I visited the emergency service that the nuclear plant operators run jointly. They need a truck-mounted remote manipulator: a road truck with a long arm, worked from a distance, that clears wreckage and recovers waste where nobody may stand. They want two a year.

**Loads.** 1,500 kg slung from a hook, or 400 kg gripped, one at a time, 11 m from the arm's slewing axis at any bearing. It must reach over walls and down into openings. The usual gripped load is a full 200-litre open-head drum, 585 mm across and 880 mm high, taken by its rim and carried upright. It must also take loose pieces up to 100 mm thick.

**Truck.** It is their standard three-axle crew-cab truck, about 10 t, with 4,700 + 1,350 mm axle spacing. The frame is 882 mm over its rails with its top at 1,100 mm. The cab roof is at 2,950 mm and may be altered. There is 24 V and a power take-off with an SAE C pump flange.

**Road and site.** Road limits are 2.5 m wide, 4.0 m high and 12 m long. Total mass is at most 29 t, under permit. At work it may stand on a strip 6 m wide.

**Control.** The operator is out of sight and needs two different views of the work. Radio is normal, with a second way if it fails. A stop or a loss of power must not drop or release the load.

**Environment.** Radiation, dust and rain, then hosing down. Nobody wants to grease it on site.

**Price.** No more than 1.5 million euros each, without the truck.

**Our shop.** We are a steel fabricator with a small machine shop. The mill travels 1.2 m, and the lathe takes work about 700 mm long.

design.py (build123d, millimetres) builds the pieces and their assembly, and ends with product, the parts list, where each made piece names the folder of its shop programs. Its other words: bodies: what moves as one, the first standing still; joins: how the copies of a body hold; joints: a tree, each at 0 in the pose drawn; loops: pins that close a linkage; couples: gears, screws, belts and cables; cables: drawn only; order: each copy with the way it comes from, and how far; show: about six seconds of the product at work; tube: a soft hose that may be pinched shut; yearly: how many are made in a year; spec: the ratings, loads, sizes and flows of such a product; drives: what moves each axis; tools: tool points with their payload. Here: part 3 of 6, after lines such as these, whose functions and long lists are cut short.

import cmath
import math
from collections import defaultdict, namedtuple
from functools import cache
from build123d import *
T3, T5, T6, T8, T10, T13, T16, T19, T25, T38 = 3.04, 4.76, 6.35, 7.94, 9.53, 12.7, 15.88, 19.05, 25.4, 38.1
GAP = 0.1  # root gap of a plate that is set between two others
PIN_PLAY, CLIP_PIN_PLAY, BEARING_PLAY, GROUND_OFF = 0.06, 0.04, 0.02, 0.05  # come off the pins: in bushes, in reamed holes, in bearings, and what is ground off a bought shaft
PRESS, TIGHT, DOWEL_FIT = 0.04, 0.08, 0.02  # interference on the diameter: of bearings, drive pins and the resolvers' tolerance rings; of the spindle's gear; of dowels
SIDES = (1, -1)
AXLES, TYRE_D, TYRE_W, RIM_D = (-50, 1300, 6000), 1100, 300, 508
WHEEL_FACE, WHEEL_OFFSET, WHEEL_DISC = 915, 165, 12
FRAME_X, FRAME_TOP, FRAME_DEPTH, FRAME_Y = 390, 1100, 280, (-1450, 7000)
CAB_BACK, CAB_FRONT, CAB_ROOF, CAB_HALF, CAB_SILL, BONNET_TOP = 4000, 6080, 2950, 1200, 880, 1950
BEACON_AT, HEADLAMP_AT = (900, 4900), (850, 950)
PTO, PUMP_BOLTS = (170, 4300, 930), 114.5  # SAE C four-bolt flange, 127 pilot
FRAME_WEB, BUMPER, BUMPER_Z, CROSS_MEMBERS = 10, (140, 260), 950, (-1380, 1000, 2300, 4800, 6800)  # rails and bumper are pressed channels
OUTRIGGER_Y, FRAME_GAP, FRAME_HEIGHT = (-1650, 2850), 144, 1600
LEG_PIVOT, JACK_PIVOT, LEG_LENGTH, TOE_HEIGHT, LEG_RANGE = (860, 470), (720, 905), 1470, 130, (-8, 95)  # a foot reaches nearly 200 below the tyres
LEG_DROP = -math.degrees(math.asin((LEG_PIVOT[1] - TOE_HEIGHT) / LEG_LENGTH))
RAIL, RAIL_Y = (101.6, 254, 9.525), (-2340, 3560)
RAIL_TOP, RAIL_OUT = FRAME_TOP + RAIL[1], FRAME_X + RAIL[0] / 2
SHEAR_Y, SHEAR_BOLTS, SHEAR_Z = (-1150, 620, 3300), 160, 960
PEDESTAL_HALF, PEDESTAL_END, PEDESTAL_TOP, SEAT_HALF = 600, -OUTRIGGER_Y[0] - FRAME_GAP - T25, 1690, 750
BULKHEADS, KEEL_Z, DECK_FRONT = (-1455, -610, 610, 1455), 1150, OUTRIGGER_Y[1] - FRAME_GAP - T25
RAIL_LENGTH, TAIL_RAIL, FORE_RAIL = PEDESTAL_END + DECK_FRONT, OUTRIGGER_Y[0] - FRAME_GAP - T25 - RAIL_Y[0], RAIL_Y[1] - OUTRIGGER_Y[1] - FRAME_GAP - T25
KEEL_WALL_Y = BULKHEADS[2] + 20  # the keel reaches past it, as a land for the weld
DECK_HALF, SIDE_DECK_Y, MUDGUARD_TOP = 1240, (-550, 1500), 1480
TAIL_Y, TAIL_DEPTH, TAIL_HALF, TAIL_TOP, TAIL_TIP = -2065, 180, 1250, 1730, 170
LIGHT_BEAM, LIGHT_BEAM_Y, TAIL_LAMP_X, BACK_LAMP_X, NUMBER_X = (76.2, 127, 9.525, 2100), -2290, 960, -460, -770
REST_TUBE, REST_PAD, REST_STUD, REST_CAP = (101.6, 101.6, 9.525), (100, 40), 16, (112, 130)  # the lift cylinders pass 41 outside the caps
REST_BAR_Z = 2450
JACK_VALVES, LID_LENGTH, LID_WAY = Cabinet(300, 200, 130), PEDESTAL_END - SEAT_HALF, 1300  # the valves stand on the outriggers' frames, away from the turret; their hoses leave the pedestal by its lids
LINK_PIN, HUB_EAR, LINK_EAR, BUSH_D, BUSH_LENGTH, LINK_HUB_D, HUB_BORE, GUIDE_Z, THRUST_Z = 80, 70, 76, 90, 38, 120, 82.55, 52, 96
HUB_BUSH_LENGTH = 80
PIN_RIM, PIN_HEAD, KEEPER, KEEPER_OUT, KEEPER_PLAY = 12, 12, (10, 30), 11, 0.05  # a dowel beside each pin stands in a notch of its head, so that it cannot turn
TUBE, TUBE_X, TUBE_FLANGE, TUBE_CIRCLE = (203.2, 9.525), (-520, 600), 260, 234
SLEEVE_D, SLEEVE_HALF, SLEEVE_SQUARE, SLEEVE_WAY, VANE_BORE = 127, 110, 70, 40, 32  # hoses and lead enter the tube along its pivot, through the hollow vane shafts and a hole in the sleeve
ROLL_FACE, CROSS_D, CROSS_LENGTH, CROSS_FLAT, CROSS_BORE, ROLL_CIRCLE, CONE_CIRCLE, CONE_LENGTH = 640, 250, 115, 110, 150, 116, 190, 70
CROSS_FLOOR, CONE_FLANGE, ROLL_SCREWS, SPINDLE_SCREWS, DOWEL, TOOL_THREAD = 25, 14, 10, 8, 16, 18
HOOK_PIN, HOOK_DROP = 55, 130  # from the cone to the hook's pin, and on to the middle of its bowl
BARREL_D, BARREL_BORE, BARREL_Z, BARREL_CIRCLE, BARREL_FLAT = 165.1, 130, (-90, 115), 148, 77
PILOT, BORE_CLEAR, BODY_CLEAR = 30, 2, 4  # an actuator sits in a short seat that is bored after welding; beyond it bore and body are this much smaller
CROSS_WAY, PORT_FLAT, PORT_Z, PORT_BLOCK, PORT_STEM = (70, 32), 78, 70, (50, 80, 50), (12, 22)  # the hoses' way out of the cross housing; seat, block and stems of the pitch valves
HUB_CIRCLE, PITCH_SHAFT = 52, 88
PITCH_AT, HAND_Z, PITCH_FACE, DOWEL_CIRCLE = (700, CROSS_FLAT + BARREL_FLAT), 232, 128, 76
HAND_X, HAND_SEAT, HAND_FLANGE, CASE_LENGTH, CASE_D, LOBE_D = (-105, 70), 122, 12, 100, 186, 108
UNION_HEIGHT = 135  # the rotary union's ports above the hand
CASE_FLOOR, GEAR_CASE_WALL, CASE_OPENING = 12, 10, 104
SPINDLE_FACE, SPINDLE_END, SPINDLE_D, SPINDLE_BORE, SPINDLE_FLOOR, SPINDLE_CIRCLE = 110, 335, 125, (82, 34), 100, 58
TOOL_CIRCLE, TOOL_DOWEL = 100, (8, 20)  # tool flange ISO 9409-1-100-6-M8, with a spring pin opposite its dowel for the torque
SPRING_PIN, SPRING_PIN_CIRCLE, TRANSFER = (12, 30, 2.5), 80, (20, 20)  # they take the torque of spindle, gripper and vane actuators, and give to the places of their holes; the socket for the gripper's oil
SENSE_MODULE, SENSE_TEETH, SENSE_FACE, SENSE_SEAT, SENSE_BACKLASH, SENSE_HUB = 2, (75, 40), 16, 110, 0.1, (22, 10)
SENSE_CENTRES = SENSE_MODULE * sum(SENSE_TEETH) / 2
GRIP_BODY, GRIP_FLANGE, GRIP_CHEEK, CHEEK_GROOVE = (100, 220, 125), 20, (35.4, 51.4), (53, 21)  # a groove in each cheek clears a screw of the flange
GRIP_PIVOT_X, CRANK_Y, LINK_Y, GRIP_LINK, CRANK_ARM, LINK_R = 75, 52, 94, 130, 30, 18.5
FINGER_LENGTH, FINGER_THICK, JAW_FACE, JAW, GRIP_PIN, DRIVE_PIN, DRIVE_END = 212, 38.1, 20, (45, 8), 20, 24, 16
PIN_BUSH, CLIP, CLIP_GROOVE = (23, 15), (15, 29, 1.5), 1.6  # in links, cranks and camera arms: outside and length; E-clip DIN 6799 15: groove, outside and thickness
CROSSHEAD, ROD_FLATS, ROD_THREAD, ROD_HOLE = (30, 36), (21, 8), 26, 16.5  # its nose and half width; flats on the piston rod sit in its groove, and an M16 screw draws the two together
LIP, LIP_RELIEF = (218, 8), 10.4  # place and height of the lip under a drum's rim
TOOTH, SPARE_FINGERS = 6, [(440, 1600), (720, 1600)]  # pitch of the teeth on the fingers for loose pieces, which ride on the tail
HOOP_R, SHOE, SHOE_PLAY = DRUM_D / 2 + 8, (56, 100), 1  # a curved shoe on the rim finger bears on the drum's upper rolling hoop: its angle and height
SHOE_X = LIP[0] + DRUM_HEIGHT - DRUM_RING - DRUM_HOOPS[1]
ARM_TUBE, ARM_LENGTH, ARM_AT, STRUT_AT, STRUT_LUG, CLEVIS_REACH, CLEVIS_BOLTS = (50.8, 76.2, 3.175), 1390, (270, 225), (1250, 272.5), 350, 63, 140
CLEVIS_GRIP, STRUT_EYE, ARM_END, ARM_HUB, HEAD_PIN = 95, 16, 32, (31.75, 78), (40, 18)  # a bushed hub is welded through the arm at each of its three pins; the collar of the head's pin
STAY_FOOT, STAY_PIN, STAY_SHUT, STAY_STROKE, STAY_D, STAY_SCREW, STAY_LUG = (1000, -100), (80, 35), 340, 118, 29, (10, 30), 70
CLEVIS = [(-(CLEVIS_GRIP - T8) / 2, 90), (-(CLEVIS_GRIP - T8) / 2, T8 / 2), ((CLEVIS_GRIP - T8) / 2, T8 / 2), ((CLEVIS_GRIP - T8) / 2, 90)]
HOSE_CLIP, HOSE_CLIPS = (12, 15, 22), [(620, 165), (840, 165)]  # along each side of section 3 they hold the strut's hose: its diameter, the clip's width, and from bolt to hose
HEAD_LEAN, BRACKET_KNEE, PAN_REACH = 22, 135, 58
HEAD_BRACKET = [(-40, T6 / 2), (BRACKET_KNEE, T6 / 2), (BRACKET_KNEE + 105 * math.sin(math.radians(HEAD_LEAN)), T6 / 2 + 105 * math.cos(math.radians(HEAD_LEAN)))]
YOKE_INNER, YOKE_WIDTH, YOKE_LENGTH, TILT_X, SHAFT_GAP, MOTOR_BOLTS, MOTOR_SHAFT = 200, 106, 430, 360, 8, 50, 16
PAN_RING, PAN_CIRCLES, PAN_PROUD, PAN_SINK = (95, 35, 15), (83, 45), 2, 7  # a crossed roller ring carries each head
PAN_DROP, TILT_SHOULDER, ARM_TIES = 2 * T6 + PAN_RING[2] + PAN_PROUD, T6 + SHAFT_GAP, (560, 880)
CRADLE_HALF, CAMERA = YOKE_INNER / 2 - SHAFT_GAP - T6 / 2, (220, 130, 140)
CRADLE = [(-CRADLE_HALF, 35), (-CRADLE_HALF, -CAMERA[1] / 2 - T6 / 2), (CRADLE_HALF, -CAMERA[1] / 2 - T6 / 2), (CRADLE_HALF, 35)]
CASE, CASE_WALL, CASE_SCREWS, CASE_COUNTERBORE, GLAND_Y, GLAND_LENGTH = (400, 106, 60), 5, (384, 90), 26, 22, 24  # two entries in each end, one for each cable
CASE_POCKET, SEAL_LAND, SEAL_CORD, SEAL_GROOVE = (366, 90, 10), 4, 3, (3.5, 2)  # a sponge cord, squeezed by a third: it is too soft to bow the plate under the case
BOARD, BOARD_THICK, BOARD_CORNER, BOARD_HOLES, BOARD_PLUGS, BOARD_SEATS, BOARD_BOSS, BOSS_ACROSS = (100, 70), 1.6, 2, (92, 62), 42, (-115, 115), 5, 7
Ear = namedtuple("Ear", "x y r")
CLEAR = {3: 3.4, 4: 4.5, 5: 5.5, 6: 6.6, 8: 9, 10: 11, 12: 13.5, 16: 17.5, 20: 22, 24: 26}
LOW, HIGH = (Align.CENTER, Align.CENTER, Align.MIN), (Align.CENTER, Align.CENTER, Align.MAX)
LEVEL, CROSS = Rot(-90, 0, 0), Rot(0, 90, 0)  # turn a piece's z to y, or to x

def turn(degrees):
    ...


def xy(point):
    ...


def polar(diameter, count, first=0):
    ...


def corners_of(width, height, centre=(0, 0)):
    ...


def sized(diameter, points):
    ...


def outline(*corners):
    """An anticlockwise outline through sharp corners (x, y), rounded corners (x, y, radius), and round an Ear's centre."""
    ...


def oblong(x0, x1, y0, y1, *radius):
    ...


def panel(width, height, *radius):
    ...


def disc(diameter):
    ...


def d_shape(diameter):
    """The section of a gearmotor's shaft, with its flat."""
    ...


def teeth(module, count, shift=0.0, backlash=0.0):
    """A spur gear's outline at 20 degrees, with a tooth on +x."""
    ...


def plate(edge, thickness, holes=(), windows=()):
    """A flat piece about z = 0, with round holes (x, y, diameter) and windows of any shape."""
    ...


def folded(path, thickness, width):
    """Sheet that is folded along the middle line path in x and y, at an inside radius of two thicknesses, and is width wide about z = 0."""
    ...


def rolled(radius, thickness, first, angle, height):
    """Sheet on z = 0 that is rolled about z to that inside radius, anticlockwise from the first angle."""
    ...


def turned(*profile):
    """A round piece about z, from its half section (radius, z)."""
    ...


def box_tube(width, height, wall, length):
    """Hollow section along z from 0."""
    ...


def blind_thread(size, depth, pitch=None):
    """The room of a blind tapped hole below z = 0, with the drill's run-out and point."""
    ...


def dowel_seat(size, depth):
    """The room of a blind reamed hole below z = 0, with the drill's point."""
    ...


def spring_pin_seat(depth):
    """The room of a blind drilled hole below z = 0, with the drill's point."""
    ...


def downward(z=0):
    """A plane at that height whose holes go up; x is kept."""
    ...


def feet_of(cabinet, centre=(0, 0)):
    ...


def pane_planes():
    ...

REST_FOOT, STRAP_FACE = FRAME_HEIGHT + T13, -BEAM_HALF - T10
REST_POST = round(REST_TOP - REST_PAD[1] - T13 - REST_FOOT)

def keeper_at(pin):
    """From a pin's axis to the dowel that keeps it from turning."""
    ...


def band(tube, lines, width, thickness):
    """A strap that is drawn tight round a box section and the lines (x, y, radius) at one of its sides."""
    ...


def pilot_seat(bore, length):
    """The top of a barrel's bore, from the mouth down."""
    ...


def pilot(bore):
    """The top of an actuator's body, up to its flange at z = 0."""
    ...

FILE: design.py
def make_tube_sleeve():
    with BuildPart() as part:
        Cylinder(SLEEVE_D / 2, 2 * SLEEVE_HALF)
        chamfer(part.edges().filter_by(GeomType.CIRCLE), 1)
        with BuildSketch():
            RectangleRounded(SLEEVE_SQUARE, SLEEVE_SQUARE, 4)
        extrude(amount=SLEEVE_HALF, both=True, mode=Mode.SUBTRACT)
        with Locations(Pos(SLEEVE_D / 2, 0) * CROSS):
            Hole(SLEEVE_WAY / 2, SLEEVE_D / 2)
    return part.part


ROLL_FLANGE = ROLL_FACE - TUBE_X[1] - T19  # from the tube's flange to the actuator's output face


def make_roll_actuator():
    """Its flange bears on z = 0, and its body reaches up into the tube along -z."""
    with BuildPart() as part:
        add(turned((0, -400), (89, -400), (89, 0), (TUBE_FLANGE / 2, 0), (TUBE_FLANGE / 2, 16), (75.05, 16), (75.05, -30.05), (80.05, -30.05), (80.05, -60.05), (37.55, -60.05), (37.55, -380.05), (0, -380.05)))
        with Locations(polar(TUBE_CIRCLE, 12, 15)):
            Hole(6)
    return part.part


def make_roll_output():
    with BuildPart() as part:
        add(turned((0, -380), (37.5, -380), (37.5, -60), (80, -60), (80, -30.1), (75, -30.1), (75, ROLL_FLANGE), (30, ROLL_FLANGE), (30, ROLL_FLANGE + 8), (0, ROLL_FLANGE + 8)))
        with Locations((0, 0, ROLL_FLANGE)), Locations(polar(ROLL_CIRCLE, ROLL_SCREWS)):
            Hole(8, 30)
    return part.part


def make_cross_housing():
    """A cup whose floor bears on z = 0, with a flat for the pitch barrel at +y and a way for the hoses at -y."""
    r, bore, end = CROSS_D / 2, CROSS_BORE / 2, CROSS_LENGTH
    with BuildPart() as part:
        add(turned((31.02, 0), (r - 3, 0), (r, 3), (r, end - 3), (r - 3, end), (bore + 1, end), (bore, end - 1), (bore, CROSS_FLOOR), (30.02, CROSS_FLOOR), (30.02, 1)))
        with Locations(polar(ROLL_CIRCLE, ROLL_SCREWS)):
            Hole(CLEAR[16] / 2)
        with Locations((0, 0, end)), Locations(polar(CONE_CIRCLE, 4, 45)):
            add(blind_thread(12, 24), mode=Mode.SUBTRACT)
        with Locations(Pos(0, -r, CROSS_WAY[0]) * Rot(90, 0, 0)):
            Hole(CROSS_WAY[1] / 2, r - bore + 5)
        with Locations((0, CROSS_FLAT, 0)):
            Box(CROSS_D, 30, 2 * end, align=(Align.CENTER, Align.MIN, Align.CENTER), mode=Mode.SUBTRACT)
    return part.part


def make_hook_cone():
    with BuildPart() as part:
        add(turned((0, -5), (CROSS_BORE / 2 - 1, -5), (CROSS_BORE / 2 - 0.1, -4), (CROSS_BORE / 2 - 0.1, 0), (CROSS_FLAT, 0), (CROSS_FLAT, CONE_FLANGE), (83, CONE_FLANGE), (25, CONE_LENGTH), (0, CONE_LENGTH)))
        Hole(12)
        with Locations(polar(CONE_CIRCLE, 4, 45)):
            Hole(CLEAR[12] / 2)
    return part.part


def make_hook_swivel():
    """Stands on z = 0 by its M24 stud; the pin of its fork lies along x."""
    with BuildPart() as part:
        add(turned((0, -40), (12, -40), (12, 0), (26, 0), (26, 22), (23, 26), (23, HOOK_PIN + 12), (17, HOOK_PIN + 20), (0, HOOK_PIN + 20)))
        with Locations((0, 0, HOOK_PIN - 22)):
            Box(23, 60, 60, align=LOW, mode=Mode.SUBTRACT)
        with Locations(Pos(0, 0, HOOK_PIN) * CROSS):
            Cylinder(10, 30)
    return part.part


def make_load_hook():
    """It hangs along +z from its eye; the latch closes its throat."""
    with BuildPart() as part:
        with BuildSketch(Plane.YZ):
            add(outline(Ear(0, 0, 20), (14, 45), Ear(0, HOOK_DROP, 48), (-14, 45)))
            Circle(10.05, mode=Mode.SUBTRACT)
            with Locations((0, HOOK_DROP - 3)):
                Circle(22, mode=Mode.SUBTRACT)
                Polygon((0, 0), (-50, -14), (-30, -47), (8, -17), align=None, mode=Mode.SUBTRACT)
        extrude(amount=11, both=True)
        with BuildSketch(Plane.YZ), Locations((0, HOOK_DROP - 3)):
            Polygon((-38, -6), (-18, -46), (-14, -44), (-34, -4), align=None)
        extrude(amount=6, both=True)
    return part.part


def flatted_barrel(bore, length, flat, screws, lip=None):
    """A barrel on z = 0, with a flat at +x and tapped holes in its top."""
    r, a = BARREL_D / 2, (bore - BORE_CLEAR) / 2
    foot = [(a, length - HAND_SEAT), (lip / 2, length - HAND_SEAT), (lip / 2, 0), (r - 8, 0), (r, 8)] if lip else [(a, 2), (a + 2, 0), (r - 2, 0), (r, 2)]
    with BuildPart() as part:
        add(turned(*foot, (r, length - 1), (r - 1, length), *pilot_seat(bore, length)))
        with Locations((0, 0, length)), Locations(screws[1]):
            add(blind_thread(screws[0], 2 * screws[0]), mode=Mode.SUBTRACT)
        with Locations((BARREL_FLAT, 0, 0)):
            Box(10, BARREL_D, 2 * flat, align=(Align.MIN, Align.CENTER, Align.CENTER), mode=Mode.SUBTRACT)
    return part.part


PITCH_LENGTH, HAND_LENGTH = BARREL_Z[1] - BARREL_Z[0], HAND_X[1] - HAND_X[0]
PITCH_FLAT = PITCH_LENGTH - 20
PITCH_SCREWS, HAND_SCREWS = polar(BARREL_CIRCLE, 10, 18), polar(BARREL_CIRCLE, 8, 22.5)
PITCH_PORT, PORT_STEMS, PORT_SCREWS = Pos(0, PORT_FLAT, PORT_Z) * LEVEL, polar(24, 2, 90), polar(60, 2, 90)


def make_pitch_barrel():
    with BuildPart() as part:
        add(flatted_barrel(BARREL_BORE, PITCH_LENGTH, PITCH_FLAT, (10, PITCH_SCREWS)))
        with Locations(PITCH_PORT):
            Box(BARREL_D, PORT_BLOCK[1] + 2, 10, align=LOW, mode=Mode.SUBTRACT)
            with Locations(PORT_STEMS):
                Hole(CLEAR[12] / 2, 20)
            with Locations(PORT_SCREWS):
                Hole(3, 20)
    return part.part


def make_pitch_valves():
    """Its two stems pass through the barrel's wall, and seal with O-rings in the actuator's ports."""
    with BuildPart() as part:
        Box(*PORT_BLOCK, align=LOW)
        with Locations(PORT_SCREWS):
            Hole(CLEAR[6] / 2)
        with Locations(PORT_STEMS):
            Cylinder(PORT_STEM[0] / 2, PORT_STEM[1], align=HIGH)
    return part.part


def make_pitch_actuator():
    """Its flange bears on z = 0; the shaft comes out at -z."""
    r, shaft = (BARREL_BORE - BODY_CLEAR) / 2, PITCH_SHAFT / 2 + 0.05
    with BuildPart() as part:
        add(turned((55.05, -PITCH_LENGTH), (r - 1, -PITCH_LENGTH), (r, 1 - PITCH_LENGTH), *pilot(BARREL_BORE), (BARREL_D / 2, 0), (BARREL_D / 2, 15), (shaft, 15), (shaft, -169.95), (59.05, -169.95), (59.05, -190.05), (55.05, -190.05)))
        with Locations(PITCH_SCREWS):
            Hole(CLEAR[10] / 2)
        with Locations(Pos(0, 0, -PITCH_LENGTH) * PITCH_PORT), Locations(PORT_STEMS):
            Hole(PORT_STEM[0] / 2 + 0.05, PORT_STEM[1] + 3)
    return part.part


PITCH_OUTPUT = BARREL_Z[0] - PITCH_FACE  # its output face


def make_pitch_output():
    r = PITCH_SHAFT / 2
    with BuildPart() as part:
        add(turned((0, PITCH_OUTPUT), (55, PITCH_OUTPUT), (55, -190), (59, -190), (59, -170), (r, -170), (r, 16), (r - 5, 16), (r - 5, -20), (0, -20)))
        with Locations(polar(HUB_CIRCLE, 4)):
            Hole(CLEAR[16] / 2)
        with BuildSketch(Plane.XY.offset(PITCH_OUTPUT)), PolarLocations(DOWEL_CIRCLE / 2, 4, 45):  # radial slots for the dowels
            SlotOverall(DOWEL + 2, DOWEL + 0.1)
        extrude(amount=20, mode=Mode.SUBTRACT)
    return part.part


def make_hand_housing():
    return flatted_barrel(BARREL_BORE, HAND_LENGTH, HAND_LENGTH, (8, HAND_SCREWS), lip=110)


def make_hand_hub():
    length = HAND_Z - BARREL_FLAT - PITCH_FACE
    with BuildPart() as part:
        Cylinder(55, length, align=LOW)
        chamfer(part.edges().filter_by(GeomType.CIRCLE), 1)
        with Locations(polar(HUB_CIRCLE, 4)):
            Hole(8)
        with Locations(polar(DOWEL_CIRCLE, 4, 45)):
            Hole((DOWEL - DOWEL_FIT) / 2)
    return part.part


TOOL_OUTPUT = SPINDLE_FACE - HAND_X[1]  # from the hand housing's face to the actuator's output face


def make_tool_actuator():
    """Its flange bears on z = 0; the rotary union and the valves stand out of the hand's top at -z."""
    r, top = (BARREL_BORE - BODY_CLEAR) / 2, HAND_X[0] - HAND_X[1] + 11
    with BuildPart() as part:
        add(turned((0, top - 240), (22, top - 240), (22, top - 180), (34, top - 180), (34, top - 40), (52, top - 40), (52, 1 - HAND_SEAT), (r, 1 - HAND_SEAT), *pilot(BARREL_BORE), (BARREL_D / 2, 0), (BARREL_D / 2, HAND_FLANGE), (50.05, HAND_FLANGE),
                   (50.05, -9.95), (55.05, -9.95), (55.05, -30.05), (25.05, -30.05), (25.05, -150.05), (0, -150.05)))
        with Locations((0, 0, top - UNION_HEIGHT)):
            Box(98, 40, 50)
        with Locations((0, 0, top - 205)):
            Box(30, 90, 30)
        with Locations(Pos(0, 0, HAND_FLANGE / 2) * Rot(0, 0, -115) * CROSS * Pos(0, 0, BARREL_D / 2 - 4)):  # drain port
            Cylinder(5.5, 85, align=LOW)
        with Locations(HAND_SCREWS):
            Hole(CLEAR[8] / 2)
    return part.part


SPRING_PINS = polar(SPRING_PIN_CIRCLE, 2, 180 / SPINDLE_SCREWS)


def make_tool_output():
    with BuildPart() as part:
        add(turned((0, -150), (25, -150), (25, -30), (55, -30), (55, -10), (50, -10), (50, TOOL_OUTPUT), (17.5, TOOL_OUTPUT), (17.5, TOOL_OUTPUT + 6), (0, TOOL_OUTPUT + 6)))
        with Locations((0, 0, TOOL_OUTPUT)), Locations(polar(SPINDLE_CIRCLE, SPINDLE_SCREWS)):
            Hole(6, 24)
        with Locations((0, 0, TOOL_OUTPUT)), Locations(SPRING_PINS):
            Hole(SPRING_PIN[0] / 2, SPRING_PIN[1] / 2 + 2)
        with Locations((0, 0, TOOL_OUTPUT + 6)):
            Hole(TRANSFER[0] / 2 + 0.05, TRANSFER[1] + 2)
    return part.part


def case_outline(inset=0):
    return outline(Ear(0, 0, CASE_D / 2 - inset), Ear(SENSE_CENTRES, 0, LOBE_D / 2 - inset))


def case_screws():
    return [xy((CASE_D / 2 - 5) * turn(angle)) for angle in (75, 180, -75)] + [(SENSE_CENTRES + LOBE_D / 2 - 5, 0)]


def resolver_screws():
    return [(SENSE_CENTRES, side * 21) for side in SIDES]


def make_gear_case():
    """Its floor bears on z = 0; the lobe at +x holds the resolver's pinion."""
    with BuildPart() as part:
        extrude(case_outline(), amount=CASE_LENGTH - T6)
        with BuildSketch(Plane.XY.offset(CASE_FLOOR)):
            add(case_outline(GEAR_CASE_WALL))
        extrude(amount=CASE_LENGTH, mode=Mode.SUBTRACT)
        with Locations((0, 0, CASE_FLOOR)):
            Hole(CASE_OPENING / 2, CASE_FLOOR)
            with Locations(HAND_SCREWS):
                Hole(CLEAR[8] / 2, CASE_FLOOR)
            with Locations((SENSE_CENTRES, 0)):
                Hole(12.5, CASE_FLOOR)
            with Locations(resolver_screws()):
                Hole(CLEAR[5] / 2, CASE_FLOOR)
        with Locations((0, 0, CASE_LENGTH - T6)), Locations(case_screws()):
            add(blind_thread(5, 12), mode=Mode.SUBTRACT)
    return part.part


def make_case_cover():
    return plate(case_outline(), T6, [(0, 0, SPINDLE_D + 1), *sized(CLEAR[5], case_screws())])


SENSE_Z = SPINDLE_FACE + 4 - HAND_X[1] - HAND_FLANGE  # the gears, from the case's floor


def make_tool_resolver():
    with BuildPart() as part:
        add(turned((0, -95), (29, -95), (29, 0), (12.45, 0), (12.45, 5), (5.05, 5), (5.05, -9.95), (8.05, -9.95), (8.05, -20.05), (0, -20.05)))
        with Locations([(0, y) for _, y in resolver_screws()]):
            Hole(2.5, 12)
    return part.part


def make_tool_resolver_shaft():
    return turned((0, -20), (8, -20), (8, -10), (5, -10), (5, SENSE_Z + SENSE_FACE + SENSE_HUB[1]), (0, SENSE_Z + SENSE_FACE + SENSE_HUB[1]))


def sense_gear(count, bore, hub=None):
    with BuildPart() as part:
        extrude(teeth(SENSE_MODULE, count, 0, SENSE_BACKLASH), amount=SENSE_FACE, dir=(0, 0, 1))
        if hub:
            Cylinder(hub[0] / 2, SENSE_FACE + hub[1], align=LOW)
        Hole(bore / 2)
        chamfer([edge for edge in part.edges().filter_by(GeomType.CIRCLE) if abs(edge.radius - bore / 2) < 0.001], 0.5)
    return part.part


def make_spindle_gear():
    return sense_gear(SENSE_TEETH[0], SENSE_SEAT)


PINION_SCREW = Pos(-SENSE_HUB[0] / 2, 0, SENSE_FACE + SENSE_HUB[1] / 2) * Rot(0, -90, 0)

def make_resolver_pinion():
    """Its set screw lets the resolver be zeroed."""
    with BuildPart() as part:
        add(sense_gear(SENSE_TEETH[1], 10 + BEARING_PLAY, SENSE_HUB))
        with Locations(PINION_SCREW):
            Hole(2.5, SENSE_HUB[0] / 2)
    return part.part


def make_spindle():
    """The bright sleeve that holds the gripper's cylinder; its floor bears on z = 0."""
    r, seat, bore, end = SPINDLE_D / 2, (SENSE_SEAT + TIGHT) / 2, SPINDLE_BORE[0] / 2, SPINDLE_END - SPINDLE_FACE
    way = SPINDLE_BORE[1] / 2
    with BuildPart() as part:
        add(turned((way + 1.5, 0), (seat - 1, 0), (seat, 1), (seat, 4 + SENSE_FACE), (r, 4 + SENSE_FACE), (r, end - 1), (r - 1, end), (bore + 1, end), (bore, end - 1), (bore, SPINDLE_FLOOR),
                   (way, SPINDLE_FLOOR), (way, 8), (way + 0.52, 8), (way + 0.52, 1)))
        with Locations(polar(SPINDLE_CIRCLE, SPINDLE_SCREWS)):
            Hole(CLEAR[12] / 2)
        with Locations((0, 0, end)), Locations(polar(TOOL_CIRCLE, 6)):
            add(blind_thread(8, TOOL_THREAD), mode=Mode.SUBTRACT)
        with Locations((0, TOOL_CIRCLE / 2, end)):
            add(dowel_seat(TOOL_DOWEL[0], TOOL_DOWEL[1] / 2 + 1), mode=Mode.SUBTRACT)
        with Locations((0, -TOOL_CIRCLE / 2, end)):
            add(spring_pin_seat(SPRING_PIN[1] / 2 + 1), mode=Mode.SUBTRACT)
        with Locations([downward().location * Pos(x, -y) for x, y in SPRING_PINS]):
            Hole(SPRING_PIN[0] / 2, SPRING_PIN[1] / 2 + 1)
    return part.part


# ---------------------------------------------------------------- gripper


def make_gripper_body():
    """Flange and two cheeks; its x, y and z are the gripper's."""
    length, width, depth = GRIP_BODY
    with BuildPart() as part:
        Box(GRIP_FLANGE, width, depth, align=(Align.MIN, Align.CENTER, Align.CENTER))
        with Locations([(0, 0, side * sum(GRIP_CHEEK) / 2) for side in SIDES]):
            Box(length, width, GRIP_CHEEK[1] - GRIP_CHEEK[0], align=(Align.MIN, Align.CENTER, Align.CENTER))
        with BuildSketch(Plane.YZ.offset(GRIP_FLANGE)), Locations([(0, side * CHEEK_GROOVE[0]) for side in SIDES]):
            Circle(CHEEK_GROOVE[1] / 2)
        extrude(amount=length, mode=Mode.SUBTRACT)
        with Locations([(GRIP_PIVOT_X, side * y) for side in SIDES for y in (CRANK_Y, LINK_Y)]):
            Hole(GRIP_PIN / 2)
        with Locations(Pos(GRIP_FLANGE, 0) * CROSS):
            Hole(18, GRIP_FLANGE)  # the cylinder's nose, M36 x 2
            with Locations(polar(TOOL_CIRCLE, 6)):
                Hole(CLEAR[8] / 2, GRIP_FLANGE)
            with Locations((0, TOOL_CIRCLE / 2)):
                Hole((TOOL_DOWEL[0] + DOWEL_FIT) / 2, GRIP_FLANGE)
            with Locations((0, -TOOL_CIRCLE / 2)):
                Hole(SPRING_PIN[0] / 2, GRIP_FLANGE)
    return part.part


def make_grip_cylinder():
    """Its nose thread points along +z from z = 0; the two-way stem at its back plugs into the tool actuator's shaft as the gripper goes on."""
    stem, tip = TRANSFER[0] / 2, SPINDLE_FACE + 6 - TRANSFER[1] - SPINDLE_END
    return turned((0, tip), (stem - 2, tip), (stem, tip + 4), (stem, -110), (38, -110), (38, 0), (18, 0), (18, GRIP_FLANGE - 2), (12.55, GRIP_FLANGE - 2), (12.55, -23), (31.5, -23), (31.5, -65), (0, -65))


CROSSHEAD_X, LINK_Z = GRIP_PIVOT_X - 47, (FINGER_THICK + T16) / 2 + 0.2
ROD_END, FORK_PLAY = CROSSHEAD_X + ROD_FLATS[1], 0.1


def make_grip_piston():
    flats, length = ROD_FLATS
    with BuildPart() as part:
        add(turned((0, -61), (31.45, -61), (31.45, -37), (12.5, -37), (12.5, ROD_END), (8, ROD_END), (8, ROD_END - ROD_THREAD), (0, ROD_END - ROD_THREAD)))
        with Locations([(side * flats, 0, ROD_END) for side in SIDES]):
            Box(flats, 2 * flats, length + 1, align=HIGH, mode=Mode.SUBTRACT)
    return part.part


def make_crosshead():
    """About the middle between its two open slots."""
    (nose, half), back = CROSSHEAD, CROSSHEAD_X - GRIP_PIVOT_X
    with BuildPart() as part:
        with BuildSketch():
            add(oblong(back, nose, -half, half, 4))
            with Locations([(0, side * half) for side in SIDES]):
                SlotCenterToCenter(2 * (half - CRANK_Y + CRANK_ARM), DRIVE_PIN + FORK_PLAY, rotation=90, mode=Mode.SUBTRACT)
        extrude(amount=FINGER_THICK / 2, both=True)
        with Locations(Pos(back, 0) * CROSS):
            Box(ROD_FLATS[0] + FORK_PLAY, 2 * half, ROD_FLATS[1], align=LOW, mode=Mode.SUBTRACT)
            Hole(ROD_HOLE / 2)
    return part.part


def make_bell_crank():
    edge = outline(Ear(0, -CRANK_ARM, DRIVE_END - 1), (45, -LINK_R, 20), Ear(GRIP_LINK, 0, LINK_R - 0.5), Ear(0, 0, LINK_R))
    return plate(edge, T16, [*sized(PIN_BUSH[0], [(0, 0), (GRIP_LINK, 0)]), (0, -CRANK_ARM, DRIVE_END)])


def make_finger_link():
    return plate(outline(Ear(0, 0, LINK_R), Ear(GRIP_LINK, 0, LINK_R)), T16, sized(PIN_BUSH[0], [(0, 0), (GRIP_LINK, 0)]))


def make_pin_bush():
    """About its middle."""
    outside, length = PIN_BUSH
    r, a, half = (outside + PRESS) / 2, GRIP_PIN / 2 + 0.03, length / 2
    return turned((a, -half), (r - 0.3, -half), (r, 0.8 - half), (r, half - 0.8), (r - 0.3, half), (a, half))


FINGER_FACE, FINGER_JAW = JAW_FACE - CRANK_Y, JAW_FACE - CRANK_Y - JAW[1]


def finger(*tip):
    """From its inner pin; the jaw lies at -y."""
    outer, jaw = LINK_Y - CRANK_Y, FINGER_LENGTH - JAW[0]
    edge = outline((-GRIP_PIN, -GRIP_PIN, 12), (30, FINGER_FACE, 20), (jaw - 14, FINGER_FACE, 12), (jaw, FINGER_JAW, 5), *tip, (30, outer + LINK_R, 30), (-GRIP_PIN, outer + LINK_R, 12))
    return plate(edge, FINGER_THICK, [(0, 0, GRIP_PIN), (0, outer, GRIP_PIN)])


def make_finger():
    return finger((FINGER_LENGTH, FINGER_JAW, 3), (FINGER_LENGTH, FINGER_FACE + 20, 8))


def make_toothed_finger():
    """For loose pieces: grooves both ways across its jaw leave rows of teeth, which are hardened."""
    jaw = FINGER_LENGTH - JAW[0]
    ridges = [(jaw + 2 + k * TOOTH / 2, FINGER_JAW + k % 2 * TOOTH / 2) for k in range(13)]
    with BuildPart() as part:
        add(finger(*ridges, (FINGER_LENGTH, FINGER_JAW + 7), (FINGER_LENGTH, FINGER_FACE + 20, 8)))
        with BuildSketch(Plane.YZ.offset(jaw - 10)), Locations([(FINGER_JAW, (k - 2.5) * TOOTH) for k in range(6)]):
            Polygon((-0.2, -2.8), (2.6, 0), (-0.2, 2.8), align=None)
        extrude(amount=JAW[0] + 20, mode=Mode.SUBTRACT)
    return part.part


def make_rim_finger():
    """Its lip carries a drum under the rim, and the shoe on its heel keeps the drum from tipping out of the jaws."""
    (lip, hook), jaw = LIP, FINGER_JAW
    heel, end = jaw + SHOE_PLAY + T13, SHOE_X + SHOE[1] / 2 - 10
    relief = [(lip - LIP_RELIEF, jaw), (lip - LIP_RELIEF, jaw + LIP_RELIEF / 2, 5), (lip, jaw + LIP_RELIEF / 2, 5)]
    return finger(*relief, (lip, jaw - hook), (lip + 14, jaw - hook, 5), (lip + 44, jaw + 4, 20), (end - SHOE[1] - 10, heel, 20), (end, heel), (end, heel + 14, 5), (lip, jaw + 40, 100))


def make_rim_shoe():
    """About the drum's axis, with its middle at +x."""
    return rolled(HOOP_R + SHOE_PLAY, T13, -SHOE[0] / 2, *SHOE)


def clip_pin(grip, head=(GRIP_PIN + 6, 3)):
    """Its head bears on z = 0; the groove takes an E-clip."""
    r, floor, (rim, top), back = (GRIP_PIN - CLIP_PIN_PLAY) / 2, CLIP[0] / 2, (head[0] / 2, head[1]), -grip - CLIP_GROOVE
    return turned((0, top), (rim - 0.5, top), (rim, top - 0.5), (rim, 0), (r, 0), (r, -grip), (floor, -grip), (floor, back), (r, back), (r, back - 3), (r - 1, back - 4), (0, back - 4))


BODY_GRIP, FINGER_GRIP = 2 * GRIP_CHEEK[1] + 0.4, FINGER_THICK + 2 * T16 + 0.8


def make_body_pin():
    return clip_pin(BODY_GRIP)


def make_finger_pin():
    return clip_pin(FINGER_GRIP)


def make_drive_pin():
    """Its middle runs in a slot of the crosshead, and its ends are pressed into a pair of bell cranks."""
    r, shoulder, half = (DRIVE_END + PRESS) / 2, LINK_Z - T16 / 2, LINK_Z + T16 / 2
    end = [(DRIVE_PIN / 2, shoulder), (r, shoulder), (r, half - 0.5), (r - 0.5, half), (0, half)]
    return turned(*[(a, -z) for a, z in end[::-1]], *end)


# ---------------------------------------------------------------- camera arms and heads


def make_clevis():
    with BuildPart() as part:
        add(folded(CLEVIS, T8, CLEVIS_BOLTS + 40))
        with Locations(Pos(0, CLEVIS_REACH) * CROSS):
            Hole(GRIP_PIN / 2)
        with Locations([Pos(0, 0, side * CLEVIS_BOLTS / 2) * LEVEL for side in SIDES]):
            Hole(CLEAR[12] / 2)
    return part.part


def make_hose_clip():
    """About its bolt, on z = 0; the hose runs along x at -y."""
    hose, width, reach = HOSE_CLIP
    with BuildPart() as part:
        with BuildSketch(Plane.YZ):
            add(oblong(-reach, width / 2 + 1, 0, 2))
            with Locations((-reach, hose / 2 + 2.5)):
                Circle(hose / 2 + 2)
                Circle(hose / 2, mode=Mode.SUBTRACT)
        extrude(amount=width / 2, both=True)
        Hole(CLEAR[8] / 2)
    return part.part


def make_clevis_pin():
    return clip_pin(CLEVIS_GRIP + 0.4)


def make_camera_arm():
    """Along z from its hinge; the pins lie along y."""
    with BuildPart() as part:
        with Locations((0, 0, -ARM_END)):
            add(box_tube(*ARM_TUBE, ARM_LENGTH + 2 * ARM_END))
        with Locations([Pos(0, 0, z) * LEVEL for z in (0, STRUT_LUG, ARM_LENGTH)]):
            Hole(math.ceil(ARM_HUB[0]) / 2)
    return part.part


def make_arm_tie():
    return band(ARM_TUBE, [(-10, ARM_TUBE[1] / 2 + 8, 6)], 19, 2)


def make_arm_hub():
    return plate(disc(ARM_HUB[0]), ARM_HUB[1], [(0, 0, PIN_BUSH[0])])


def make_stay_lug():
    """About its pin; it stands on the arm at +y."""
    reach = -STAY_FOOT[1] - ARM_TUBE[0] / 2
    return plate(outline(Ear(0, 0, 16), (STAY_LUG / 2, reach), (-STAY_LUG / 2, reach)), T13, [(0, 0, 8)])


def make_stay_barrel():
    end = STAY_SHUT - 110
    with BuildPart() as part:
        with Locations(CROSS):
            add(turned((0, 15), (STAY_D / 2, 15), (STAY_D / 2, end), (7.05, end), (7.05, end - STAY_STROKE - 32), (0, end - STAY_STROKE - 32)))
        Box(20, 16, 16, align=(Align.MIN, Align.CENTER, Align.CENTER))
        Cylinder(11, STAY_SCREW[1] - 0.4)
        Hole(STAY_SCREW[0] / 2 + 0.01)
    return part.part


def make_stay_rod():
    with BuildPart() as part:
        with Locations(CROSS * Pos(0, 0, -7)):
            Cylinder(7, STAY_STROKE + 133, align=HIGH)
        Cylinder(11, STAY_SCREW[1] - 0.4)
        Hole(STAY_SCREW[0] / 2 + 0.01)
    return part.part


HEAD_GRIP = ARM_HUB[1] + 0.4


def make_head_pin():
    """The head's bracket is bolted to its collar."""
    with BuildPart() as part:
        add(clip_pin(HEAD_GRIP, HEAD_PIN))
        with Locations((0, 0, HEAD_PIN[1])):
            add(blind_thread(12, HEAD_PIN[1] - 2), mode=Mode.SUBTRACT)
    return part.part


STRUT_SHUT, STRUT_STROKE = 662, 435


def make_strut_barrel():
    end = STRUT_SHUT - 130
    with BuildPart() as part:
        with Locations(CROSS):
            add(turned((0, 25), (21, 25), (21, end), (8.05, end), (8.05, STRUT_STROKE + 62), (16, STRUT_STROKE + 62), (16, 40), (0, 40)))
        Box(30, 24, 30, align=(Align.MIN, Align.CENTER, Align.CENTER))
        Cylinder(16, CLEVIS_GRIP - 2 * T8 - 1)
        Hole(GRIP_PIN / 2)
    return part.part


def make_strut_rod():
    tail = 41 - STRUT_SHUT
    with BuildPart() as part:
        with Locations(CROSS):
            add(turned((0, tail), (15.95, tail), (15.95, tail + 20), (8, tail + 20), (8, -26), (6, -14), (0, -14)))
        Cylinder(20, STRUT_EYE)
        Hole(GRIP_PIN / 2)
    return part.part


def pan_seat():
    """In the head bracket: where the pan shaft passes, z pointing down through the sheet."""
    along = turn(90 - HEAD_LEAN)
    return Plane((*xy(complex(*HEAD_BRACKET[1]) + PAN_REACH * along), 0), x_dir=(*xy(along), 0), z_dir=(*xy(-1j * along), 0))


def motor_holes(centre=(0, 0)):
    return [(*centre, 25), *sized(CLEAR[5], corners_of(MOTOR_BOLTS, MOTOR_BOLTS, centre))]


PAN_OUTER, PAN_INNER = polar(PAN_CIRCLES[0], 4, 22.5), polar(PAN_CIRCLES[1], 4, 45)


def stay_pins():
    """One for the left head, and one for the right."""
    return [(STAY_PIN[0], side * STAY_PIN[1]) for side in SIDES]


def make_head_bracket():
    with BuildPart() as part:
        add(folded(HEAD_BRACKET, T6, 110))
        with Locations(Pos(0, T6) * LEVEL):
            Hole(CLEAR[12] / 2, T6)
            with Locations(stay_pins()):
                Hole(4, T6)
        for x, y, diameter in motor_holes() + sized(4, PAN_OUTER):
            with Locations(pan_seat()), Locations((x, y)):
                Cylinder(diameter / 2, 2 * T6, mode=Mode.SUBTRACT)
    return part.part


def make_pan_spacer():
    """Its window clears the heads of the motor's screws."""
    return plate(disc(PAN_RING[0]), T6, sized(CLEAR[4], PAN_OUTER), [panel(MOTOR_BOLTS + 12, MOTOR_BOLTS + 12, 6)])


def pan_race(play):
    r, middle = sum(PAN_CIRCLES) / 4 + play, (PAN_RING[2] + PAN_PROUD) / 2
    return [(r, middle - 3), (r + 3, middle), (r, middle + 3)]


def make_pan_outer_ring():
    outside, _, width = PAN_RING
    race = pan_race(0.05)
    with BuildPart() as part:
        add(turned((race[0][0], 0), (outside / 2, 0), (outside / 2, width), (race[0][0], width), *race[::-1]))
        with Locations((0, 0, width)), Locations(PAN_OUTER):
            CounterBoreHole(CLEAR[4] / 2, 4, PAN_SINK)
    return part.part


def make_pan_inner_ring():
    bore, top, race = PAN_RING[1] / 2, PAN_RING[2] + PAN_PROUD, pan_race(0)
    with BuildPart() as part:
        add(turned((bore, PAN_PROUD), (race[0][0], PAN_PROUD), *race, (race[0][0], top), (bore, top)))
        with Locations(PAN_INNER):
            Hole(2)
    return part.part


def make_gearmotor():
    """Its face lies on z = 0, its body at -z."""
    with BuildPart() as part:
        with BuildSketch():
            RectangleRounded(66, 66, 8)
        extrude(amount=-42)
        with Locations(Pos(0, 0, -22) * LEVEL):
            Cylinder(19, 130, align=LOW)
        Cylinder(12.05, 10, align=HIGH, mode=Mode.SUBTRACT)
        with Locations((0, 0, -9.95)):
            Cylinder(20.05, 15.1, align=HIGH, mode=Mode.SUBTRACT)
        with Locations(corners_of(MOTOR_BOLTS, MOTOR_BOLTS)):
            Hole(2.5, 10)
    return part.part


def motor_shaft(shoulder, flat):
    with BuildPart() as part:
        add(turned((0, -25), (20, -25), (20, -10), (12, -10), (12, shoulder), (0, shoulder)))
        with BuildSketch(Plane.XY.offset(shoulder)):
            add(d_shape(MOTOR_SHAFT))
        extrude(amount=flat - 0.5)
    return part.part


def make_pan_shaft():
    return motor_shaft(PAN_DROP - 0.5, T13)


def make_gearmotor_shaft():
    with BuildPart() as part:
        add(motor_shaft(TILT_SHOULDER, T6))
        with Locations((0, 0, TILT_SHOULDER + T6 - 0.5)):
            Hole(4, 18)
    return part.part


def make_yoke_top():
    return plate(panel(YOKE_WIDTH, YOKE_INNER), T13, sized(CLEAR[4], PAN_INNER), [d_shape(MOTOR_SHAFT + 0.2)])


def make_yoke_leg():
    return plate(oblong(0, YOKE_LENGTH, -YOKE_WIDTH / 2, YOKE_WIDTH / 2, 5), T6, motor_holes((TILT_X, 0)) + sized(5, corners_of(*CASE_SCREWS, (YOKE_LENGTH - CASE[0] / 2, 0))))


def camera_screws():
    return corners_of(100, 50)


def make_camera_cradle():
    with BuildPart() as part:
        add(folded(CRADLE, T6, 80))
        with BuildSketch(Plane.YZ):
            add(d_shape(MOTOR_SHAFT + 0.2))
        extrude(amount=YOKE_INNER, both=True, mode=Mode.SUBTRACT)
        with Locations([Pos(x, CRADLE[1][1], z) * LEVEL for x, z in camera_screws()]):
            Cylinder(CLEAR[5] / 2, 2 * T6, mode=Mode.SUBTRACT)
    return part.part


def make_clamp_disc():
    return plate(disc(28), T5, [(0, 0, CLEAR[8])])


def make_tilt_bush():
    return turned((10.05, -T6), (12.03, -T6), (12.53, 0.5 - T6), (12.53, 0), (16, 0), (16, 1.5), (10.05, 1.5))


def make_tilt_trunnion():
    """Its plain end bears on the cradle at z = 0."""
    neck = SHAFT_GAP + T6 + 1.8
    with BuildPart() as part:
        add(turned((0, 0), (9.5, 0), (10, 0.5), (10, neck), (15, neck), (15, neck + 5.5), (14.5, neck + 6), (0, neck + 6)))
        Hole(4)
    return part.part


def make_camera():
    """In its shielded housing; it looks along z."""
    length, height, width = CAMERA
    with BuildPart() as part:
        with BuildSketch(Plane.XY.offset(-length / 2)):
            RectangleRounded(width, height, 14)
        extrude(amount=length)
        with Locations([Pos(x, -height / 2, z) * Rot(90, 0, 0) for x, z in camera_screws()]):
            Hole(2.5, 10)
    return part.part


def make_camera_lens():
    return turned((0, 0), (44, 0), (44, 85), (50, 90), (50, 135), (46, 135), (44, 105), (0, 110))


def board_screws(seat):
    return corners_of(*BOARD_HOLES, (seat, 0))


def round_pocket(away=0):
    """The outline that runs round the case's pocket at that distance."""
    length, width, radius = CASE_POCKET
    return panel(length + 2 * away, width + 2 * away, radius + away)


def make_case_seal():
    """As it lies in the case's groove, before it is squeezed."""
    with BuildPart() as part:
        with BuildSketch(Plane.YZ), Locations((CASE_POCKET[1] / 2 + SEAL_LAND, 0)):
            Circle(SEAL_CORD / 2)
        sweep(path=round_pocket(SEAL_LAND).face().outer_wire())
    return part.part


def case_entries():
    """At +x and then at -x, each first at +y."""
    return [Pos(x, y, CASE[2] / 2) * Rot(0, math.copysign(90, x), 0) for x, y in corners_of(CASE[0], 2 * GLAND_Y)]


def make_electronics_case():
    """Its rim lies on z = 0. It covers a tilt motor, or holds one or two driver boards."""
    length, width, height = CASE
    floor = height - CASE_WALL
    with BuildPart() as part:
        extrude(panel(length, width, 5), amount=height)
        extrude(round_pocket(), amount=floor, mode=Mode.SUBTRACT)
        with BuildSketch():
            add(round_pocket(SEAL_LAND + SEAL_GROOVE[0] / 2))
            add(round_pocket(SEAL_LAND - SEAL_GROOVE[0] / 2), mode=Mode.SUBTRACT)
        extrude(amount=SEAL_GROOVE[1], mode=Mode.SUBTRACT)
        for seat in BOARD_SEATS:
            with Locations([(x, y, floor) for x, y in board_screws(seat)]):
                Cylinder(BOSS_ACROSS / 2, BOARD_BOSS, align=HIGH)
            with Locations(downward(floor - BOARD_BOSS)), Locations(board_screws(seat)):
                add(blind_thread(3, 6), mode=Mode.SUBTRACT)
        with Locations([(x, y, height) for x, y in corners_of(*CASE_SCREWS)]):
            CounterBoreHole(CLEAR[5] / 2, 4.75, CASE_COUNTERBORE)
        with Locations(case_entries()):  # cable gland, plug or spot lamp, M20 x 1.5
            Hole(10, 18)
    return part.part


def make_cable_gland():
    with BuildPart() as part:
        add(turned((5.5, -10), (10, -10), (10, 0), (11, 0), (11, GLAND_LENGTH - 4), (8, GLAND_LENGTH), (5.5, GLAND_LENGTH)))
        with BuildSketch():
            RegularPolygon(12, 6, major_radius=False)
            Circle(6, mode=Mode.SUBTRACT)
        extrude(amount=8)
    return part.part


def make_blanking_plug():
    with BuildPart() as part:
        Cylinder(10, 10, align=HIGH)
        with BuildSketch():
            RegularPolygon(12, 6, major_radius=False)
        extrude(amount=5)
    return part.part


def make_spot_lamp():
    return turned((0, -10), (10, -10), (10, 0), (14, 0), (14, 8), (8, 12), (8, 70), (24, 95), (24, 170), (20, 175), (0, 175))


def make_driver_board():
    with BuildPart() as part:
        extrude(panel(*BOARD, BOARD_CORNER), amount=BOARD_THICK)
        with Locations(board_screws(0)):
            Hole(1.6)
    return part.part


# ---------------------------------------------------------------- how it goes together

PLACES, BODIES = defaultdict(list), defaultdict(list)
JOINS, JOINTS, LOOPS, COUPLES, DRIVES = [], [], [], [], []
X, Y, Z = Vector(1, 0, 0), Vector(0, 1, 0), Vector(0, 0, 1)
FLIP, SET_SCREW = Rot(180, 0, 0), "Set screw M{}x{} with thread lock"


def spot(frame, *point):
    return [round(value, 3) for value in (frame * Pos(*point or (0, 0, 0))).position]


def way(frame, direction=Z):
    return [round(value, 7) for value in (frame * Pos(direction)).position - frame.position]


def facing(side):
    """Turns z to the side given, and keeps x."""
    return Rot(90 - 90 * side, 0, 0)


def copy_of(name, place, body):
    PLACES[name].append(place)
    BODIES[body].append(f"{name}-{len(PLACES[name])}")
    return BODIES[body][-1]


def place_of(copy):
    name, number = copy.rsplit("-", 1)
    return PLACES[name][int(number) - 1]


def boss_at(frame):
    """The boss or collar that lies nearest."""
    bosses = [f"{name}-{k + 1}" for name in ("Pin boss", "Knuckle boss", "Cheek boss", "Gooseneck boss", "Pin collar") for k in range(len(PLACES[name]))]
    return min(bosses, key=lambda boss: (place_of(boss).position - frame.position).length)


class Group:
    """What is built aside, step by step. Places and directions are given in its frame."""

    def __init__(self, name, frame, travel, body=None):
        self.name, self.frame, self.travel, self.body, self.steps = name, frame, travel, body or name, []

    def step(self, copies, come, travel=None):
        if isinstance(come, list):
            self.steps.append({"put": copies, "path": [way(self.frame, move) for move in come]})
        else:
            self.steps.append({"put": copies, "from": way(self.frame, come), "travel": travel or self.travel} if self.steps else {"put": copies})

    def put(self, name, places, come=None, travel=None, body=None, **joins):
        """Copies that come in one step, along their own z if no direction is given, each joined to the copies named."""
        places = places if isinstance(places, list) else [places]
        copies = [copy_of(name, self.frame * place, body or self.body) for place in places]
        self.step(copies, Vector(way(places[0])) if come is None else come, travel)
        JOINS.extend([copy, other, kind] for kind, others in joins.items() for other in others for copy in copies)
        return copies

    def unit(self, parts, come=None, travel=None):
        """The parts of a bought unit, each a name, a place and a body."""
        copies = [copy_of(name, self.frame * place, body) for name, place, body in parts]
        self.step(copies, Vector(way(parts[0][1])) if come is None else come, travel)
        return copies

    def screws(self, size, length, seat, points=((0, 0),), kind="Cap screw M{}x{} with thread lock", body=None, come=None):
        return self.put(kind.format(size, length), [seat * Pos(*point) for point in points], come, length + 10, body)

    def bolts(self, size, length, seat, points=((0, 0),), body=None, come=None):
        return self.screws(size, length, seat, points, "Bolt M{}x{} with thread lock", body, come)

    def lay(self, name, place, how, body=None, **joins):
        """What is poured or tied where it lies."""
        self.put(name, place, body=body, **joins)
        self.steps[-1] = {"put": self.steps[-1]["put"], "in_place": how}

    def keeper(self, face, size, body=None, host=None):
        """The dowel in the face of a boss."""
        self.put("Dowel {}x{}".format(*KEEPER), face * Pos(keeper_at(size), 0, KEEPER_OUT - KEEPER[1]), None, 30, body, press=[host or boss_at(self.frame * face)])

    def pin(self, name, place, grip, size=LINK_PIN, body=None, come=None, host=None, floats=False):
        """A headed pin about the middle of its grip, and what keeps it. One that floats has no keeper."""
        if not floats:
            self.keeper(place * Pos(0, 0, grip / 2), size, body, host)
        pin = self.put(name, place * Pos(0, 0, grip / 2), come, grip + 30, body)
        self.put("Locknut KMK15" if size == LINK_PIN else "Locknut KMK19", place * FLIP * Pos(0, 0, grip / 2), None, 30, body)
        return pin

    def clip_pin(self, name, place, grip, body=None):
        pin = self.put(name, place * Pos(0, 0, grip / 2), None, grip + 10, body)
        self.put("E-clip", place * FLIP * Pos(0, 0, grip / 2 + 0.05), Vector(way(place, X)), 30, body, snap=pin)

    def fit(self, group, come, travel=None):
        self.steps.append({"group": group.name, "steps": group.steps})
        self.step([f"@{group.name}"], come, travel)


def hinge(name, on, moves, frame, ends=None, pose=0, axis=Z, **more):
    """Its ends are given as the controller counts them, with the pose between them."""
    JOINTS.append({"name": name, "type": "hinge", "on": on, "moves": moves, "at": spot(frame), "axis": way(frame, axis), **({"range": [end - pose for end in ends]} if ends else {}), **more})


def slide(name, on, moves, frame, ends):
    JOINTS.append({"name": name, "type": "slide", "on": on, "moves": moves, "at": spot(frame), "axis": way(frame, X), "range": [round(end, 2) for end in ends]})


def loop(first, second, frame, **more):
    LOOPS.append({"between": [first, second], "at": spot(frame), "axis": way(frame), **more})


def drive(joint, by, rated, peak, speed):
    """A cylinder is rated by its push at 300 bar where its lever is shortest in work, and peaks at 350 bar; it pulls with less."""
    DRIVES.append({"joint": joint, "by": by, "rated": rated, "peak": peak, "speed": speed, "brake": True})


def pointing(start, end, z=0):
    """A frame on start whose x points at end."""
    return Pos(*xy(start), z) * Rot(0, 0, math.degrees(cmath.phase(end - start)))


def cylinder(group, kind, name, plane, foot, eye, on, works, come, travel=None):
    """A cylinder from its foot on one body to its eye on another; foot and eye lie in the plane."""
    barrel = plane * pointing(foot, eye)
    rod = barrel * Pos(abs(eye - foot), 0)
    pair = group.unit([(f"{kind} barrel", barrel, f"{name} barrel"), (f"{kind} rod", rod, f"{name} rod")], come, travel)
    hinge(f"{name} foot", on, f"{name} barrel", group.frame * barrel)
    JOINTS.append({"name": f"{name} stroke", "type": "slide", "on": f"{name} barrel", "moves": f"{name} rod", "at": spot(group.frame * barrel), "axis": way(group.frame * barrel, X)})
    loop(f"{name} rod", works, group.frame * rod)
    return pair


def across(y, x=0):
    """A plane across the truck, seen from behind."""
    return Pos(x, y) * Rot(90, 0, 0)


def along(x, y=0):
    """A plane along the truck, seen from the right."""
    return Pos(x, y) * Plane.YZ.location


def bolt_down(group, name, size, seat, come=None):
    group.put(name, seat, come, 600)
    group.bolts(10, 20, seat * Pos(0, 0, 8), feet_of(size))


def frame_bolts(face, thickness, points):
    """Through a plate that lies on a web of the truck's frame, with locknuts inside the channel."""
    machine.screws(20, 50, face * Pos(0, 0, thickness), points, "Bolt M{}x{}")
    machine.put("Frame nut", [face * Pos(*point, -FRAME_WEB) * FLIP for point in points], [-200 * Vector(way(face)), -750 * Z])


def through(group, name, point, start, plates):
    """A turned boss on each side, from start outward, welded into that side's plates."""
    return {side: group.put(name, Pos(*point) * facing(side) * Pos(0, 0, start), None, 200, weld=[plate[side] for plate in plates])[0] for side in SIDES}


def bushed_hub(group, name, half):
    hub = group.put(name, Pos(0, 0, -half))
    return hub, lambda: [group.put("Hub bush", facing(side) * Pos(0, 0, half - HUB_BUSH_LENGTH), None, 90, press=hub) for side in SIDES]


# Truck and subframe. The truck's springs, steering and running wheels are drawn as one fixed body

machine = Group("machine", Location(), 3000, "truck")
running_gear = [Pos(side * (WHEEL_FACE + way_ * WHEEL_OFFSET), y, TYRE_D / 2) * Rot(0, side * way_ * 90, 0) for y in AXLES for side in SIDES for way_ in (SIDES if y < AXLES[2] else (1,))]
truck_parts = [("Chassis", Pos()), ("Cab", Pos()), *[(name, place) for name in ("Wheel", "Tyre") for place in running_gear]]
truck_parts += [(name, plane.location) for name, planes in zip(("Side window", "Rear window", "Windscreen"), pane_planes().values()) for plane in planes]
truck_parts += [("Beacon", Pos(side * BEACON_AT[0], BEACON_AT[1], CAB_ROOF)) for side in SIDES]
truck_parts += [("Headlamp", Pos(side * HEADLAMP_AT[0], FRAME_Y[1] + 130, HEADLAMP_AT[1]) * LEVEL) for side in SIDES]
machine.unit([(name, place, "truck") for name, place in truck_parts])
pump_seat = Pos(*PTO) * Rot(90, 0, 0)
machine.put("Pump", pump_seat, None, 30)
for point in corners_of(PUMP_BOLTS, PUMP_BOLTS):
    machine.screws(12, 40, pump_seat * Pos(0, 0, 20), [point], come=[-500 * Y, 600 * Z])


def rail_seats(y):
    """Where a pair of rail lengths begins."""
    return [Pos(side * FRAME_X, y, FRAME_TOP + RAIL[1] / 2) * LEVEL for side in SIDES]


subframe = Group("subframe", Location(), 600, "truck")
floor = subframe.put("Pedestal floor", Pos(0, 0, RAIL_TOP + T13 / 2))
rails = subframe.put("Subframe rail", rail_seats(-PEDESTAL_END), -Z, weld=floor)
walls = [subframe.put("Pedestal wall", along(side * (PEDESTAL_HALF - T19 / 2)), Z, weld=floor)[0] for side in SIDES]
bulkheads = subframe.put("Bulkhead", [across(y) for y in BULKHEADS], Z, weld=floor + walls)
ring_seat = subframe.put("Ring seat", Pos(0, 0, PEDESTAL_TOP + T38 / 2), weld=walls + bulkheads[1:3])
lids = [Rot(0, 0, 90 - 90 * side) * Pos(0, SEAT_HALF + LID_LENGTH / 2, PEDESTAL_TOP + T13 / 2) for side in SIDES]
for lid, bulkhead in zip(lids, (bulkheads[-1], bulkheads[0])):
    subframe.put("Pedestal lid", lid, weld=[*walls, *ring_seat, bulkhead])
for side, rail, wall in zip(SIDES, rails, walls):
    subframe.put("Shear plate", [along(side * (RAIL_OUT + T10 / 2), y) for y in SHEAR_Y[:-1]], side * X, weld=[rail])
    deck = subframe.put("Side deck", Pos(0, sum(SIDE_DECK_Y) / 2) * Rot(0, 0, 90 - 90 * side) * across(0), side * X, weld=[wall])
    subframe.put("Mudguard", along(side * (DECK_HALF + PEDESTAL_HALF + GAP) / 2, sum(AXLES[:2]) / 2), side * X, weld=deck)
DECK_TOP = RAIL_TOP + T13
tank_deck = subframe.put("Tank deck", Pos(0, 0, DECK_TOP - T13 / 2), weld=rails + floor)
keel_wall = subframe.put("Keel wall", across(KEEL_WALL_Y), -Z, weld=rails + floor)
keel = subframe.put("Keel plate", Pos(0, 0, KEEL_Z), -Z, weld=rails + keel_wall)
TIE_Z = FRAME_GAP + T25 + T19 / 2
outer_frames = {}
for y, out, box in zip(OUTRIGGER_Y, (-1, 1), (walls + floor, tank_deck + keel)):
    inner_frame = subframe.put("Outrigger frame", across(y - out * (FRAME_GAP + T25 / 2)), out * Y, weld=rails + box)
    spacers = subframe.put("Rail spacer", rail_seats(y - FRAME_GAP), out * Y, weld=inner_frame)
    outer_frames[out] = subframe.put("Outrigger frame", across(y + out * (FRAME_GAP + T25 / 2)), out * Y, weld=spacers)
    frames = inner_frame + outer_frames[out]
    cover = subframe.put("Frame cover", Pos(0, y, FRAME_HEIGHT + T13 / 2), weld=frames)
    for side, frame in zip((-out, out), frames):
        subframe.put("Pin collar", [across(y + side * TIE_Z) * Rot(0, 90 - 90 * way_, 0) * Pos(*JACK_PIVOT) for way_ in SIDES], side * Y, 40, weld=[frame])
tail_rails = subframe.put("Tail rail", rail_seats(RAIL_Y[0]), -Y, weld=outer_frames[-1])
fore_rails = subframe.put("Fore rail", rail_seats(RAIL_Y[1] - FORE_RAIL), Y, weld=outer_frames[1])
for side, rail in zip(SIDES, fore_rails):
    subframe.put("Shear plate", along(side * (RAIL_OUT + T10 / 2), SHEAR_Y[-1]), side * X, weld=[rail])
subframe.put("Fore deck", Pos(0, 0, DECK_TOP - T13 / 2), weld=fore_rails)
webs = subframe.put("Tail web", [across(TAIL_Y + side * TAIL_DEPTH / 2) for side in SIDES], Z, weld=tail_rails)
subframe.put("Tail cap", [along(side * (TAIL_HALF - T6 / 2), TAIL_Y) * Pos(0, TAIL_TOP - TAIL_TIP / 2) for side in SIDES], Z, weld=webs)
subframe.put("Tail top", Pos(0, TAIL_Y, TAIL_TOP + T6 / 2), weld=webs)
LIGHT_Z = FRAME_TOP - LIGHT_BEAM[1] / 2
light_beam = subframe.put("Light beam", Plane((LIGHT_BEAM[3] / 2, LIGHT_BEAM_Y, LIGHT_Z), x_dir=-Y, z_dir=-X).location, -Z, weld=tail_rails)
posts = subframe.put("Rest post", [Pos(side * FRAME_X, OUTRIGGER_Y[1], REST_FOOT) for side in SIDES], weld=cover)
subframe.put("Rest bar", across(OUTRIGGER_Y[1], GAP + REST_TUBE[0] / 2 - FRAME_X) * Pos(0, REST_BAR_Z) * CROSS, -Y, weld=posts)
REST_SEATS = [Pos(side * FRAME_X, OUTRIGGER_Y[1], REST_FOOT + REST_POST + T13) for side in SIDES]
for seat, post in zip(REST_SEATS, posts):
    subframe.put("Rest cap", seat * Pos(0, 0, -T13 / 2), weld=[post])
for name, tubes, ends in (("Rail", tail_rails, [FLIP]), ("Rail", fore_rails, [Pos(0, 0, FORE_RAIL)]), ("Beam", light_beam, [FLIP, Pos(0, 0, LIGHT_BEAM[3])])):
    for tube in tubes:
        for end in ends:
            subframe.put(f"{name} plug", place_of(tube) * end, None, 20, press=[tube])
machine.fit(subframe, Z)
for side in SIDES:
    frame_bolts(Pos(side * RAIL_OUT, 0, SHEAR_Z) * Rot(0, side * 90, 0), T10, [(0, y + way_ * SHEAR_BOLTS / 2) for y in SHEAR_Y for way_ in SIDES])

# Outriggers, with their feet just on the floor. From here the jacks lift the truck off its springs and level it

TOE = complex(*LEG_PIVOT) + LEG_LENGTH * turn(LEG_DROP)
JACKS = {}
